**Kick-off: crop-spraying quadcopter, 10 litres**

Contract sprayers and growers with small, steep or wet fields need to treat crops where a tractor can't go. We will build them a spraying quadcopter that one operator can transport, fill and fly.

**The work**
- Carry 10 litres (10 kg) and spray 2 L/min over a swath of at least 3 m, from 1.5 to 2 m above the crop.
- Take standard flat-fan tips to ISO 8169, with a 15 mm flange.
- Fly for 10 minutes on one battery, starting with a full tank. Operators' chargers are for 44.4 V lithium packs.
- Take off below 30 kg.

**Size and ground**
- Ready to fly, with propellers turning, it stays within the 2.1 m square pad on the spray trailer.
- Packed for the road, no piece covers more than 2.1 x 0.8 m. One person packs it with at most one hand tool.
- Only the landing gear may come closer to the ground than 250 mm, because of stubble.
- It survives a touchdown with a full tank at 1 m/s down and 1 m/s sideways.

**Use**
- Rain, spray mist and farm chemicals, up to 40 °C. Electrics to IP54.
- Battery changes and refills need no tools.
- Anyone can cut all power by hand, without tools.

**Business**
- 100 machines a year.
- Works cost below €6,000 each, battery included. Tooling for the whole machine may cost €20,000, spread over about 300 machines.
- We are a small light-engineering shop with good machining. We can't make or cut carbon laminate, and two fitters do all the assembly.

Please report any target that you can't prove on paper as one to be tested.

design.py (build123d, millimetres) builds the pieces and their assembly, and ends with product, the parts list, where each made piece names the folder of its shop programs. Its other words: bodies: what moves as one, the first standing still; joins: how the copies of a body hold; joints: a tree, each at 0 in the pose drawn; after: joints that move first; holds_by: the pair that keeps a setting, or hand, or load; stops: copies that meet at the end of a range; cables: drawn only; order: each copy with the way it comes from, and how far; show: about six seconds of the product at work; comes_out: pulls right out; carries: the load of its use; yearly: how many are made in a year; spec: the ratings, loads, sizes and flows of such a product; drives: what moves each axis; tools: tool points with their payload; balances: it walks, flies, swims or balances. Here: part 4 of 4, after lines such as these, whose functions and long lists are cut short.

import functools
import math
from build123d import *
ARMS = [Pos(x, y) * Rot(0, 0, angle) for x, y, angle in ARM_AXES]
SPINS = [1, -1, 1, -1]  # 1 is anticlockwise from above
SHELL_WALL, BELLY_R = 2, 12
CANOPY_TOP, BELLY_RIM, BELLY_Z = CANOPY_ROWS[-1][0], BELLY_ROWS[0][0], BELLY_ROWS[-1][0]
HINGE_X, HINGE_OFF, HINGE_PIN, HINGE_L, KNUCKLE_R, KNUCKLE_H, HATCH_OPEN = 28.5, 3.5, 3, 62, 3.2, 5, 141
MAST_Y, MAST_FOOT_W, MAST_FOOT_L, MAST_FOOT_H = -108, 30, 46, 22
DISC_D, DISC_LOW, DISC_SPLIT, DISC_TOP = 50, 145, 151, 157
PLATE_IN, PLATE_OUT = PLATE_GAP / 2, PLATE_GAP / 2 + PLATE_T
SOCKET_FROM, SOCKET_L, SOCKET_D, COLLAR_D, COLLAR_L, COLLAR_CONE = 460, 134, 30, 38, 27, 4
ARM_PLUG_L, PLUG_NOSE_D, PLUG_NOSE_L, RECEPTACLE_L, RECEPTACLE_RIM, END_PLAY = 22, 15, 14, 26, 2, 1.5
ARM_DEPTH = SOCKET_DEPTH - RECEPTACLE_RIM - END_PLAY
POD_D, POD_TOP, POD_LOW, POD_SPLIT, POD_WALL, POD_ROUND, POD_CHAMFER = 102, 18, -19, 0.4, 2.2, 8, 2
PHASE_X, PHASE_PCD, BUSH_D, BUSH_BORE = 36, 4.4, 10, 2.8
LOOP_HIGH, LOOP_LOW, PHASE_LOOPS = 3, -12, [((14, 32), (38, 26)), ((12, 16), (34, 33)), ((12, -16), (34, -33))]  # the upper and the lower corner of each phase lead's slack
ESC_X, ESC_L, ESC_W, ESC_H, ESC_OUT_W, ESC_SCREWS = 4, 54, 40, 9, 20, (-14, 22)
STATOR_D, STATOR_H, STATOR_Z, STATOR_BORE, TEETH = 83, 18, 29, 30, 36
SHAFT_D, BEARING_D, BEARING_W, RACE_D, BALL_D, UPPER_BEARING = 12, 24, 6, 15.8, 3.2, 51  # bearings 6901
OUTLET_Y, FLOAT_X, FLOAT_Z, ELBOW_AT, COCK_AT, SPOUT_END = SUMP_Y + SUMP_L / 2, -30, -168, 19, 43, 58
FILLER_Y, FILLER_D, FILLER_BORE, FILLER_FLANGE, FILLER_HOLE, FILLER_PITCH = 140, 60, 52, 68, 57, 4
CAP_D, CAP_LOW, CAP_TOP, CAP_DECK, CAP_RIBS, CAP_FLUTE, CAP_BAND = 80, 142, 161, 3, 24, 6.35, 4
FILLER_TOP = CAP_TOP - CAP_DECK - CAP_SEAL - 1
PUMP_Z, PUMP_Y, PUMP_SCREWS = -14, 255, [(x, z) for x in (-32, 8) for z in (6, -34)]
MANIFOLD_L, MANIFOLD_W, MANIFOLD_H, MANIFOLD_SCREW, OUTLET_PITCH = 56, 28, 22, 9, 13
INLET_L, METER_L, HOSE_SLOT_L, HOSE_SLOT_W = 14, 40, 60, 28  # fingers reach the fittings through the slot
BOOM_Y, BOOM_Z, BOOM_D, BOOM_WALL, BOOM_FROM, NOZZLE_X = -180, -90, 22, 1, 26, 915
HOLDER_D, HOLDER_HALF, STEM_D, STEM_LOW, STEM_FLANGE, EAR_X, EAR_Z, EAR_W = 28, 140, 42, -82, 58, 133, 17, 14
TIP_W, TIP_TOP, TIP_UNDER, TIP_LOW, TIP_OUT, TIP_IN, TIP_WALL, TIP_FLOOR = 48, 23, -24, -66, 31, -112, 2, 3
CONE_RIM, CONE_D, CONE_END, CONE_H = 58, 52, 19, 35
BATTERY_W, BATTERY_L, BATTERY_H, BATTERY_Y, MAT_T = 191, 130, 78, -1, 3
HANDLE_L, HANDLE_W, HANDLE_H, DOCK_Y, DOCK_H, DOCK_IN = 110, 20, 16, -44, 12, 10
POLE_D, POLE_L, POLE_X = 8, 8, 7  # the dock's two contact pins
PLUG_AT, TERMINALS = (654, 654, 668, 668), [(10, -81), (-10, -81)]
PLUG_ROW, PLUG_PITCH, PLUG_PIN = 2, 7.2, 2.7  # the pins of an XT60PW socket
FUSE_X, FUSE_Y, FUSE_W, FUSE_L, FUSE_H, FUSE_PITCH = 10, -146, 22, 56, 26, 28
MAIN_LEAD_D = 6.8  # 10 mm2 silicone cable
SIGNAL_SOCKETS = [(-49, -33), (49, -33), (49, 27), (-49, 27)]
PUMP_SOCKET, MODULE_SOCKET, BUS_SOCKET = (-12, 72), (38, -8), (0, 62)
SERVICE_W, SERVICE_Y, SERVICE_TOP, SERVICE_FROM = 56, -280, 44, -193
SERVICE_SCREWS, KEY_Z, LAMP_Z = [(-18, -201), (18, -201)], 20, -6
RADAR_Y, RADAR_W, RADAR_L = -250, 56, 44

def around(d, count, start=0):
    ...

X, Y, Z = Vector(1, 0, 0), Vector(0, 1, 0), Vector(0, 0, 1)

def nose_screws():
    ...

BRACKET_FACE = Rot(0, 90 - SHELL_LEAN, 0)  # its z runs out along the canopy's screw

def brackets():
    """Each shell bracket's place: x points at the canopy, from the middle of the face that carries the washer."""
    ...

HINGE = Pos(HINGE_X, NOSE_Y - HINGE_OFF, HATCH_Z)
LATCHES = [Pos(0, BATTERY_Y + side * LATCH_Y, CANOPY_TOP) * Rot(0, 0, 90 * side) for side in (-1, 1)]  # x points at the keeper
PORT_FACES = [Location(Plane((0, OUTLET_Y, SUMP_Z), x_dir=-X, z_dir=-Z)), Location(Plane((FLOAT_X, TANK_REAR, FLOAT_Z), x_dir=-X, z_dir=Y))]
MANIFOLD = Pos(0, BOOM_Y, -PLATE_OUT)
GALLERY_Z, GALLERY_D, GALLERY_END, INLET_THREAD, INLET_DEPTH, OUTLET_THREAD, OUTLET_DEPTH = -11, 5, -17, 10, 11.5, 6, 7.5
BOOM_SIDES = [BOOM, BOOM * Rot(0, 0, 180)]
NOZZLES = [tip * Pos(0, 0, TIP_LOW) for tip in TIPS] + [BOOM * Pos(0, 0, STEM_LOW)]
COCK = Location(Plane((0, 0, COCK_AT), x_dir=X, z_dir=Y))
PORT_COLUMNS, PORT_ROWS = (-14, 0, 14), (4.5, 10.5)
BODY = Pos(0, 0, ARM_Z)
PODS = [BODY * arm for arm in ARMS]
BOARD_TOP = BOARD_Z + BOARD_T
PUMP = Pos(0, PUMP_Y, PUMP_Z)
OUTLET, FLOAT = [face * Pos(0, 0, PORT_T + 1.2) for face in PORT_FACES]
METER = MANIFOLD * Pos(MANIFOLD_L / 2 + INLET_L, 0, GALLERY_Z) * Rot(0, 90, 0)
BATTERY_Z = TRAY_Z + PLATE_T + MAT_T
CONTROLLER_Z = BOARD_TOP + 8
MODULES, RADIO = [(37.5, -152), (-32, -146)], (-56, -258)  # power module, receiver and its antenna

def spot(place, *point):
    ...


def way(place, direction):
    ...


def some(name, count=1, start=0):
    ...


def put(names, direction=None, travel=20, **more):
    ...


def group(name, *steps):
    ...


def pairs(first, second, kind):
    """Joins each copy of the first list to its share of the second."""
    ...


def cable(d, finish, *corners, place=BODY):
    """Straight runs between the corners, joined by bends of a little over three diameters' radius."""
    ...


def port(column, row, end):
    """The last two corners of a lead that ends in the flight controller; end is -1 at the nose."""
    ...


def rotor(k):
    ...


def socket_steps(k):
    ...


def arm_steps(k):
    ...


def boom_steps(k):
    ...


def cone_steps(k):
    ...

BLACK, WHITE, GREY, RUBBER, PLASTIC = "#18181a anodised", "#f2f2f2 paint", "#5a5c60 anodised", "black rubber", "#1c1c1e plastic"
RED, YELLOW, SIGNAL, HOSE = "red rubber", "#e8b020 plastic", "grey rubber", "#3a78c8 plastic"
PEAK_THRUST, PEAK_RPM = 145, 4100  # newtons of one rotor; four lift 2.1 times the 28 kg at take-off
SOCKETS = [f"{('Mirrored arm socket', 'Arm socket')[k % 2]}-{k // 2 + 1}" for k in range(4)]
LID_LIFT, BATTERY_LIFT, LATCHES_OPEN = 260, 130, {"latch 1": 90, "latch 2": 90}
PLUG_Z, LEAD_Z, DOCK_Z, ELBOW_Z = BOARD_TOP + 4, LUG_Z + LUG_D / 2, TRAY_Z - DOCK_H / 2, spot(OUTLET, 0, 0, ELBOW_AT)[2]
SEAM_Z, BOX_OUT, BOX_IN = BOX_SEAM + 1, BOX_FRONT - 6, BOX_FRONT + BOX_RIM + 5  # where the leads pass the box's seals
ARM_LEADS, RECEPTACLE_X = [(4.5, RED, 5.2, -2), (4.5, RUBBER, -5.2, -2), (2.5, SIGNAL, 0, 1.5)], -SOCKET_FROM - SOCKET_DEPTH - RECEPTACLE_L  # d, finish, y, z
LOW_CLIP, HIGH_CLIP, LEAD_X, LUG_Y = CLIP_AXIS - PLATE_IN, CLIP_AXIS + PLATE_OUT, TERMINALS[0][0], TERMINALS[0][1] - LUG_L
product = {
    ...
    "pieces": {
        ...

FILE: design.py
        **{name: {"bought": size, "finish": "stainless steel"} for name, size in {
            "Lower clamp screw": "ISO7380 M4x10", "Upper clamp screw": "ISO4762 M4x30", "Web screw": "ISO7380 M3x10", "Bracket screw": "ISO7380 M3x8", "Leg bolt": "ISO7380 M4x35",
            "Leg nut": "ISO10511 M4", "Pod screw": "ISO4762 M4x12", "Controller screw": "ISO7380 M3x6", "Motor screw": "ISO7380 M4x10", "Board screw": "ISO7380 M3x6",
            "Sheet screw": "ISO7380 M4x8", "Sheet nut": "CLINCH M4", "Socket screw": "ISO7380 M3x6", "Tray screw": "ISO7380 M4x8", "Bar screw": "ISO4762 M4x16",
            "Post screw": "ISO7380 M4x10", "Pump screw": "ISO7380 M4x8", "Belly screw": "ISO7380 M4x10", "Holder screw": "ISO4762 M4x20",
            "Pod washer": "ISO7089 M4", "Belly washer": "ISO7089 M4", "Terminal screw": "ISO7380 M5x10", "Fuse screw": "ISO7380 M3x8", "Panel screw": "TAPPING 2.9x9.5",
            "Mast screw": "TAPPING 2.9x16", "Box screw": "TAPPING 2.9x16", "Guide screw": "ISO7380 M4x12", "Manifold screw": "ISO4762 M4x30", "Cam screw": "ISO7380 M4x6"}.items()},
    },
    "bodies": {"frame": ["Lower plate-1"], **{f"rotor {k + 1}": rotor(k) for k in range(4)}, "pump rotor": ["Pump rotor-1"], "hatch": ["Hatch-1", "Magnet-2"],
               "cap": ["Filler cap-1", "Cap gasket-1"], "drain": ["Drain cock-1"], "battery": ["Battery-1"],
               "lid": ["Battery lid-1", "Lid pad-1", *some("Latch housing", 2), *some("Latch nut", 2)],
               **{f"latch {n}": [f"{name}-{n}" for name in ("Latch knob", "Latch cam", "Cam screw")] for n in (1, 2)}},
    "joins": [
        # Spin welds on the tank
        *pairs(["Filler neck-1", *some("Tank port", 2)], ["Tank-1"], "weld"),
        *pairs(some("Pod cover", 4), some("Arm tube", 4), "clamp"), *pairs(some("Boom tube", 2), ["Boom holder-1"], "clamp"), *pairs(SOCKETS, some("Arm tube", 4), "clamp"),
        # The bearings' outer rings are wetted with retaining compound before they are pressed in
        *pairs(some("Bearing outer ring", 8), some("Stator carrier", 4), "press"), *pairs(some("Stator pin", 4), some("Stator carrier", 4), "press"),
        *pairs(some("Motor shaft", 4), some("Bell", 4), "press"), *pairs(some("Shaft clip", 4), some("Motor shaft", 4), "snap"), ["Hinge clip-1", "Hinge pin-1", "snap"],
        # Retaining compound for 175 C in the motors, epoxy on the carbon tubes and the sintered pieces
        *pairs(some("Stator core", 4), some("Stator carrier", 4), "glue"), *pairs(some("Magnet ring", 4), some("Bell", 4), "glue"),
        *pairs(some("Leg socket", 4), some("Arm tube", 4), "glue"), *pairs(some("Leg tube", 4), some("Leg socket", 4), "glue"),
        *pairs(some("Arm plug", 4), some("Arm tube", 4), "glue"), *pairs(some("Arm receptacle", 4), SOCKETS, "glue"),
        *pairs(some("Foot tube", 4), some("Foot tee", 4), "glue"), ["Magnet-1", "Nose panel-1", "glue"], ["Magnet-2", "Hatch-1", "glue"],
        ["Satellite antenna-1", "Mast-1", "glue"], ["Antenna cover-1", "Mast-1", "glue"], ["Lid frame-1", "Canopy-1", "glue"],
        # The mast's foot and the board's tub are bedded in sealant
        ["Mast-1", "Canopy-1", "glue"], ["Board tub-1", "Lower plate-1", "glue"],
        # Soft pieces that are stretched over their seats or squeezed into them
        *pairs(some("Foot sleeve", 8), some("Foot tube", 4), "press"), *pairs(some("Tube plug", 8), some("Foot tube", 4), "press"), *pairs(some("Cable bush", 4), some("Pod top", 4), "press"),
        *pairs(some("Arm seal", 4), SOCKETS, "press"), *pairs(some("Pod vent", 4), some("Pod top", 4), "press"), ["Neck seal-1", "Filler neck-1", "press"],
        # The cap's gasket is sprung into the relief behind the thread
        ["Cap gasket-1", "Filler cap-1", "press"],
        # The knurled inserts are melted in, and nuts and standoffs clinch into their plates
        *pairs(some("Collar insert", 2), some("Tip collar", 2), "press"), *pairs(some("Boom insert", 2), ["Boom holder-1"], "press"),
        *pairs(some("Board standoff", 4) + some("Sheet nut", 4), ["Lower plate-1"], "press"), *pairs(some("Sheet nut", 2, 4), ["Upper plate-1"], "press"),
        # Plugs hold by their sprung contacts and are pulled by hand, and the meter's stem by the fitting's collet
        *pairs(some("Motor plug", 4), some("Motor socket", 4), "press"), *pairs(some("Arm plug", 4), some("Arm receptacle", 4), "press"), ["Power key-1", "Key socket-1", "press"],
        ["Flow meter-1", "Inlet fitting-1", "press"],
        *pairs(some("Motor socket", 4) + some("Power terminal", 2) + some("Branch fuse", 4), ["Distribution board-1"], "solder"),
        # Self-adhesive backs and foam tape
        *pairs(some("Damper", 4), ["Distribution board-1"], "glue"), *pairs(some("Damper", 4), ["Flight controller-1"], "glue"),
        *pairs(["Power module-1", "Receiver-1", *some("Tank pad", 2), *some("Cable clip", 4)], ["Lower plate-1"], "glue"), ["Cable clip-5", "Upper plate-1", "glue"],
        *pairs(["Height radar-1", "Radio antenna-1"], ["Belly-1"], "glue"), *pairs(some("Seal washer", 4), some("Shell bracket", 4), "glue"),
        ["Bulkhead gasket-1", "Bulkhead-1", "glue"], ["Battery mat-1", "Battery tray-1", "glue"], ["Lid seal-1", "Lid frame-1", "glue"], ["Lid pad-1", "Battery lid-1", "glue"],
        ["Box seal-1", "Board tub-1", "glue"], ["Box seal-2", "Board cover-1", "glue"], ["Box breather-1", "Board cover-1", "glue"],
        # Each cone's detents click behind the lugs of its bayonet
        *pairs(some("Nozzle cone", 3), some("Nozzle valve", 3), "snap")],
    "joints": [
        *[{"name": f"rotor {k + 1}", "type": "hinge", "on": "frame", "moves": f"rotor {k + 1}", "at": spot(PODS[k], 0, 0, UPPER_BEARING), "axis": [0, 0, SPINS[k]]} for k in range(4)],
        {"name": "pump", "type": "hinge", "on": "frame", "moves": "pump rotor", "at": spot(BODY * PUMP, -55, 0, 0), "axis": [1, 0, 0]},
        {"name": "hatch", "type": "hinge", "on": "frame", "moves": "hatch", "at": spot(BODY * HINGE, 0, 0, 0), "axis": [0, 0, 1], "range": [0, HATCH_OPEN],
         "holds_by": ["Magnet-1", "Magnet-2"]},
        {"name": "cap", "type": "screw", "on": "frame", "moves": "cap", "at": spot(BODY, 0, FILLER_Y, CAP_LOW), "axis": [0, 0, 1], "pitch": FILLER_PITCH, "range": [0, 1080],
         "comes_out": True, "holds_by": ["Cap gasket-1", "Filler strainer-1"]},
        {"name": "drain", "type": "hinge", "on": "frame", "moves": "drain", "at": spot(BODY * OUTLET * COCK, 0, 0, 0), "axis": [0, 1, 0], "range": [0, 90],
         "holds_by": ["Drain cock-1", "Tank outlet-1"]},
        # A change of battery takes no tool: a quarter turn of both latches frees the lid, and the pack lifts off its socket by its handle.
        {"name": "lid", "type": "slide", "on": "frame", "moves": "lid", "at": spot(BODY, 0, BATTERY_Y, CANOPY_TOP), "axis": [0, 0, 1], "range": [0, LID_LIFT], "comes_out": True,
         "after": LATCHES_OPEN, "holds_by": "hand"},
        *[{"name": f"latch {k + 1}", "type": "hinge", "on": "lid", "moves": f"latch {k + 1}", "at": spot(BODY * latch, 0, 0, 0), "axis": [0, 0, 1], "range": [0, 90],
           "holds_by": [f"Latch knob-{k + 1}", f"Latch housing-{k + 1}"]} for k, latch in enumerate(LATCHES)],
        {"name": "battery", "type": "slide", "on": "frame", "moves": "battery", "at": spot(BODY, 0, BATTERY_Y, BATTERY_Z), "axis": [0, 0, 1], "range": [0, BATTERY_LIFT],
         "comes_out": True, "after": {**LATCHES_OPEN, "lid": LID_LIFT}, "holds_by": ["Lid pad-1", "Battery-1"]}],
    "stops": [{"joint": "hatch", "at": HATCH_OPEN, "between": ["Hatch-1", "Nose panel-1"]}, {"joint": "battery", "at": 0, "between": ["Battery-1", "Battery mat-1"]}],
    # 120 rpm/V is 0.08 N m/A: 35 A give 2.8 N m, and 63 A give 5. At the peak, 34 V of back EMF and 8 V lost in winding, leads and pack leave 2 V to spare.
    # Hover takes 2.35 N m at 2,830 rpm.
    "drives": [*[{"joint": f"rotor {n}", "by": [f"Stator core-{n}", f"Magnet ring-{n}"], "rated": 2.8, "peak": 5, "speed": PEAK_RPM * 6, "brake": False} for n in (1, 2, 3, 4)],
               {"joint": "pump", "by": ["Pump-1", "Pump rotor-1"], "rated": 0.15, "peak": 0.3, "speed": 3000 * 6, "brake": False}],
    "tools": [{"on": "Tank-1", "at": spot(BODY, 0, 36, -103), "payload_kg": 10}],
    "balances": True,
    # 44.4 V, 75 A in hover and 237 A for seconds at the peak: battery, docking socket, power key (pulling it cuts every drive), 200 A fuse,
    #   distribution board; 10 mm2 silicone leads. The fuse clears short circuits, and the speed controllers limit overloads.
    #   The flight controller lands the machine when the currents they report add up to over 150 A for 5 s.
    #   Each motor: 60 A fuse and XT60 socket on the board, two 4 mm2 cores (19 A in hover, 59 A at the peak) and a signal lead, the arm's receptacle and plug, speed controller,
    #   three 2.5 mm2 phase leads in thin FEP. The controller limits its draw to 60 A, and reports it. No brake, no encoder.
    #   It is wired with the pod's cover 25 mm open: the phase leads then fold beside it, and the arm's leads have 20 mm of slack that slide into the tube
    #   Pump, 1.4 A: fused VH socket; its lead also carries the speed signal. Power module: fused VH socket.
    # 5 V, 3 A from the power module: flight controller, and from its sockets receiver, antenna, radar, lamp, flow meter and float switch.
    #   The four motor signals, the pump's signal and the battery's voltage pass between board and controller in one lead.
    #   The leads end in keyed plugs at board and controller, and the antenna's has a loop that lets the canopy be laid aside. Those plugs aren't drawn
    # Liquid: sump, screen, 12 mm hose, pump, 8 mm hose, flow meter, manifold, three 6 mm hoses, valves, tips; 2 L/min at 4 bar.
    #   The float switch warns of the last litre, and the flow meter stops the pump when the tank is empty.
    #   The boom is built with its hoses. Their tails are plugged in as it is offered up, and their 60 mm of slack slide into the tubes
    "cables": [
        *[cable(d, finish, (ESC_X - ESC_L / 2, y, z), (ARM_PLUG_L - SOCKET_FROM - ARM_DEPTH, y, z), place=pod) for pod in PODS for d, finish, y, z in ARM_LEADS],
        *[cable(d, finish, (RECEPTACLE_X, y, z), (42 - at, y, z), (33 - at, math.copysign(PLUG_PITCH / 2, y), PLUG_Z), (28 - at, math.copysign(PLUG_PITCH / 2, y), PLUG_Z), place=pod)
          for pod, at in zip(PODS, PLUG_AT) for d, finish, y, z in ARM_LEADS[:2]],
        *[cable(d, finish, spot(arm, RECEPTACLE_X, y, z), spot(arm, 38 - at, y, z), (*socket, 8), (*socket, BOARD_TOP))
          for arm, at, socket in zip(ARMS, PLUG_AT, SIGNAL_SOCKETS) for d, finish, y, z in ARM_LEADS[2:]],
        *[cable(3, RUBBER, (PHASE_X + x, y, STATOR_Z - 4), (PHASE_X + x, y, LOOP_HIGH), (*high, LOOP_HIGH), (*low, LOOP_LOW), (low[0], math.copysign(ESC_OUT_W / 2, low[1]), LOOP_LOW), place=pod)
          for pod in PODS for (x, y), (high, low) in zip(around(PHASE_PCD, 3), PHASE_LOOPS)],
        cable(MAIN_LEAD_D, RED, (POLE_X, DOCK_Y - POLE_D / 2, DOCK_Z), (POLE_X, -222, DOCK_Z), (0, -252, KEY_Z + 7), (0, SERVICE_Y + 13, KEY_Z + 7)),
        cable(MAIN_LEAD_D, RED, (0, SERVICE_Y + 13, KEY_Z - 7), (0, -255, KEY_Z - 7), (FUSE_X, -215, LEAD_Z), (FUSE_X, FUSE_Y - FUSE_L / 2, LEAD_Z)),
        cable(MAIN_LEAD_D, RED, (FUSE_X, FUSE_Y + FUSE_L / 2, LEAD_Z), (LEAD_X, LUG_Y, LEAD_Z)),
        cable(MAIN_LEAD_D, RUBBER, (-POLE_X, DOCK_Y - POLE_D / 2, DOCK_Z), (-POLE_X, -233, DOCK_Z), (-POLE_X, -233, -12), (-POLE_X, -185, -12),
              (-LEAD_X, -130, LEAD_Z), (-LEAD_X, LUG_Y, LEAD_Z)),
        cable(4, RUBBER, (-30, PUMP_Y, PUMP_Z - 22), (-30, PUMP_Y, -54), (-60, 227, -54), (-60, 227, LOW_CLIP), (-60, 155, LOW_CLIP), (-40, 118, SEAM_Z), (-40, 90, SEAM_Z),
              (-40, PUMP_SOCKET[1], 14), (*PUMP_SOCKET, 14), (*PUMP_SOCKET, BOARD_TOP)),
        cable(3, RED, (42, -133, -9), (42, -127, -9), (42, BOX_OUT, SEAM_Z), (42, BOX_IN, SEAM_Z), (38, -88, 15), (*MODULE_SOCKET, 15), (*MODULE_SOCKET, BOARD_TOP)),
        cable(3, SIGNAL, (36, -133, -9), (36, -127, -9), (36, BOX_OUT, SEAM_Z), (36, BOX_IN, SEAM_Z), *port(2, 0, -1)),
        *[cable(1.6, finish, (-36, -126, -10), (-36, -123, -10), (-36, BOX_OUT + 2, SEAM_Z), (-36, BOX_IN, SEAM_Z), *port(0, 0, -1), place=BODY * Pos(x, 0))
          for x, finish in ((-2.2, RED), (0, SIGNAL), (2.2, RUBBER))],
        cable(1.5, RUBBER, (-33, -166, -14), (-33, -255, -14), (*RADIO, -40), (*RADIO, BELLY_Z + SHELL_WALL + 2.5)),
        cable(3.5, RUBBER, (0, MAST_Y, CANOPY_TOP + DISC_LOW + 2.5), (0, MAST_Y, 110), (-80, -120, 85), (-80, -215, 65), (26, -222, 65), (26, -222, HIGH_CLIP),
              (26, -146, HIGH_CLIP), (26, -146, SEAM_Z), (26, BOX_IN, SEAM_Z), (23, -84, 10), *port(2, 1, -1)),
        cable(2.5, SIGNAL, (-6, SERVICE_Y + 10, LAMP_Z), (-6, -260, LAMP_Z), (-22.5, -244, SEAM_Z), (-22.5, BOX_IN, SEAM_Z), (-18, -78, 8), *port(1, 1, -1)),
        cable(2.5, SIGNAL, (-18, RADAR_Y, BELLY_Z + 18), (-18, RADAR_Y, -42), (-44, -234, -34), (-44, -228, LOW_CLIP), (-44, -184, LOW_CLIP), (-27, -168, SEAM_Z),
              (-27, BOX_IN, SEAM_Z), (-24, -78, 8), *port(0, 1, -1)),
        cable(2.5, SIGNAL, (56, BOOM_Y - 16, GALLERY_Z - PLATE_OUT), (56, -224, GALLERY_Z - PLATE_OUT), (56, -224, LOW_CLIP), (56, -184, LOW_CLIP), (30.5, -172, SEAM_Z),
              (30.5, BOX_IN, SEAM_Z), (18, -72, SEAM_Z), *port(1, 0, -1)),
        cable(2.5, SIGNAL, spot(FLOAT, 0, 0, 9), (FLOAT_X, 220, FLOAT_Z), (18, 220, -62), (60, 236, -52), (60, 236, LOW_CLIP), (60, 155, LOW_CLIP), (38, 118, SEAM_Z),
              (38, 88, SEAM_Z), *port(2, 1, 1)),
        cable(2.5, SIGNAL, (*BUS_SOCKET, BOARD_TOP), (*BUS_SOCKET, CONTROLLER_Z + PORT_ROWS[1]), port(1, 1, 1)[1]),
        cable(12, HOSE, (0, OUTLET_Y + 14, ELBOW_Z), (0, PUMP_Y, ELBOW_Z), (0, PUMP_Y, PUMP_Z - 30)),
        cable(8, HOSE, (26, PUMP_Y, PUMP_Z), (72, PUMP_Y, PUMP_Z), (125, 202, -44), (136, 150, -64), (134, -76, -62), (118, -146, -40), (110, BOOM_Y, GALLERY_Z - PLATE_OUT),
              spot(METER, 0, 0, METER_L - 12)),
        *[cable(6, HOSE, (OUTLET_PITCH, 0, -PLATE_OUT - MANIFOLD_H - 3 - BOOM_Z), (OUTLET_PITCH, 0, -4), (NOZZLE_X, 0, -4), (NOZZLE_X, 0, TIP_LOW + TIP_FLOOR + 24), place=BODY * side)
          for side in BOOM_SIDES],
        cable(6, HOSE, (0, BOOM_Y, -PLATE_OUT - MANIFOLD_H - 3), (0, BOOM_Y, BOOM_Z + STEM_LOW + TIP_FLOOR + 24))],
    "order": [
        put("Lower plate-1"), put(some("Board standoff", 4) + some("Sheet nut", 2), -Z, 10), put(some("Sheet nut", 2, 2) + some("Lower clamp", 8) + some("Frame web", 2), Z),
        put(some("Lower clamp screw", 16) + some("Web screw", 6), -Z, 12),
        put(["Main fuse-1", *some("Cable clip", 4)], Z), put(some("Fuse screw", 2), -Z, 10),
        put(some("Tank post", 4) + some("Shell post", 6), -Z), put(some("Post screw", 6) + some("Deck post", 4), Z, 32), put(some("Tank pad", 2), -Z),
        group("service", put("Service bracket-1"), put("Key socket-1", Y), put("Status lamp-1", Y), put(some("Socket screw", 4), -Y, 10)),
        put("@service", Z), put(some("Sheet screw", 2), Z, 12), put("Board tub-1", Z), put("Box seal-1", Z),
        group("board", put("Distribution board-1"), put(some("Motor socket", 4) + some("Power terminal", 2) + some("Branch fuse", 4), Z), put(some("Damper", 4), Z)),
        put("@board", Z), put(some("Board screw", 4), Z), *[put(some(name, 2), Z) for name in ("Ring lug", "Terminal washer", "Terminal screw")],
        put("Flight controller-1", Z), put(["Power module-1", "Receiver-1"], Z),
        *[step for k in range(4) for step in socket_steps(k)], put(some("Upper clamp", 8), Z),
        group("deck", put("Upper plate-1"), put(some("Sheet nut", 2, 4), -Z), put([*some("Shell bracket", 4), *some("Tray post", 4), "Cable clip-5"], Z),
              put(some("Bracket screw", 8) + some("Tray screw", 4), -Z, 10)),
        put("@deck", Z, 40), put(some("Upper clamp screw", 16) + some("Web screw", 6, 6) + some("Post screw", 4, 6), Z, 32),
        group("box cover", put("Board cover-1"), put("Box seal-2", -Z), put("Box breather-1", Z)), put("@box cover", Z, 40), put(some("Box screw", 4), Z, 40),
        group("manifold", put("Manifold-1"), put("Inlet fitting-1", X, 10), put("Flow meter-1", X, 15), put(some("Hose fitting", 3), -Z, 8)),
        put("@manifold", -Z), put(some("Manifold screw", 2), -Z, 32),
        group("pump", put("Bulkhead-1"), put("Bulkhead gasket-1", -Y, 40), put(["Pump-1", "Pump rotor-1"], Y), put(some("Pump screw", 4), -Y, 40)),
        put("@pump", Y, 40), put(some("Sheet screw", 2, 2), Z, 12),
        group("tank", put("Tank-1"), put("Filler neck-1", Z), *[put(f"{name}-{k + 1}", way(face, Z)) for name in ("Tank port", "Port washer") for k, face in enumerate(PORT_FACES)],
              put(["Tank outlet-1", "Drain cock-1"], -Z), put("Float switch-1", Y, 62)),
        put("@tank", -Z, 200), put("Tank bar-1", -X, 30), put("Tank bar-2", X, 30), put(some("Bar screw", 4), -Z), put("Neck seal-1", Z, 45),
        *[step for k in range(4) for step in arm_steps(k)],
        group("belly", put("Belly-1"), put(["Height radar-1", "Radio antenna-1"], Z, 90)),
        put("@belly", -Z, 280), put(some("Belly washer", 2), -Z, 5), put(some("Belly screw", 2), -Z, 12),
        group("boom", put("Boom holder-1"), put("Nozzle valve-3", Z, 120), put("Valve nut-3", -Z, 25), put(some("Pinch nut", 2) + some("Boom insert", 2), Y, 10),
              *boom_steps(0), *boom_steps(1), put(some("Boom pin screw", 2), Y), put(some("Pinch screw", 2), -Y)),
        put("@boom", -Z), put(some("Belly washer", 4, 2), -Z, 25), put(some("Holder screw", 4), -Z, 25), *[step for k in range(3) for step in cone_steps(k)],
        group("tray", put("Battery tray-1"), put(["Battery socket-1", *some("Dock contact", 2)], -Z, 30), put(some("Socket screw", 2, 4), Z, 10), put("Battery mat-1", Z)),
        put("@tray", Z), put(some("Battery guide", 2), Z), put(some("Guide screw", 4), Z, 45),
        *[put(f"Seal washer-{k + 1}", way(b * BRACKET_FACE, Z), 5) for k, b in enumerate(brackets())],
        group("nose", put("Nose panel-1"), put("Magnet-1", -Y, 12)),
        group("mast", put("Mast-1"), put("Satellite antenna-1", Z, 10), put("Antenna cover-1", Z, 10)),
        group("lid", put("Battery lid-1"), put("Lid pad-1", -Z), *[put([f"Latch housing-{n}", f"Latch knob-{n}"], Z) for n in (1, 2)], put(some("Latch nut", 2), -Z)),
        group("canopy", put("Canopy-1"), put("@nose", -Y, 100), *[put(f"Panel screw-{k + 1}", -p.z_dir, 12) for k, p in enumerate(nose_screws())],
              put("Lid frame-1", -Z), put("Lid seal-1", Z), put("@mast", Z, 60), put(some("Mast screw", 2), -Z),
              put("@lid", Z), put(some("Latch cam", 2), -Z), put(some("Cam screw", 2), -Z)),
        put("Battery-1", Z, BATTERY_LIFT), put("@canopy", Z, 250),
        *[put(f"{name}-{k + first}", way(b * BRACKET_FACE, Z), 15) for name, first in (("Seal washer", 5), ("Canopy screw", 1)) for k, b in enumerate(brackets())],
        put("Power key-1", -Y, 60), group("hatch", put("Hatch-1"), put("Magnet-2", Y, 6)), put("@hatch", -Y), put("Hinge pin-1", Z, 130), put("Hinge clip-1", -X, 40),
        put("Filler strainer-1", Z, 65), group("cap", put("Filler cap-1"), put("Cap gasket-1", -Z)), put("@cap", Z),
        *[put(name, Z, 12) for name in (some("Anticlockwise propeller", 2), some("Clockwise propeller", 2), some("Propeller plate", 4))], put(some("Propeller screw", 16), Z)],
    "show": [{"move": {"hatch": HATCH_OPEN}, "seconds": 0.7}, {"move": {"hatch": 0}, "seconds": 0.7},
             {"move": {f"rotor {n}": 360 for n in (1, 2, 3, 4)}, "seconds": 1.2},
             {"move": {**{f"rotor {n}": 2880 for n in (1, 2, 3, 4)}, "pump": 1800}, "seconds": 3.4, "steady": True}],
    "carries": [{"on": ["Tank-1"], "newtons": 100}],
    # IP54 holds for the electrics: board, terminals and plugs lie in the sealed box, and the rest is potted or sealed. The shell sheds rain and drains below.
    # The flows are those within the pieces; the hoses that link them stand among the cables
    "spec": {"grams": 16400, "volts": 44.4, "watts": 3500, "run_hours": 0.17, "ip": 54,
             "loads": [{"on": f"Pod top-{k + 1}", "newtons": PEAK_THRUST, "way": [0, 0, 1], "at": spot(PODS[k], 0, 0, POD_TOP)} for k in (0, 2)],
             "flows": [{"of": "water", "bar": 0.05, "in": spot(BODY, 0, FILLER_Y, FILLER_TOP - 5), "out": spot(BODY * OUTLET, 0, 20, ELBOW_AT), "bore": 8},
                       {"of": "water", "bar": 0.05, "in": spot(BODY, 0, FILLER_Y, FILLER_TOP - 5), "out": spot(BODY * OUTLET, 0, 0, SPOUT_END - 2), "bore": 7,
                        "open": {"drain": 90}, "shut": {"drain": 0}},
                       *[{"of": "water", "bar": 4, "in": spot(BODY * METER, 0, 0, METER_L - 4), "out": spot(BODY * MANIFOLD, k * OUTLET_PITCH, 0, -MANIFOLD_H - 8),
                          "bore": 2.5} for k in (-1, 0, 1)],
                       *[{"of": "water", "bar": 4, "in": spot(BODY * nozzle, 0, 0, TIP_FLOOR + 29), "out": spot(BODY * nozzle, 0, 0, 1 - CONE_H), "bore": 0.8} for nozzle in NOZZLES]]},
}
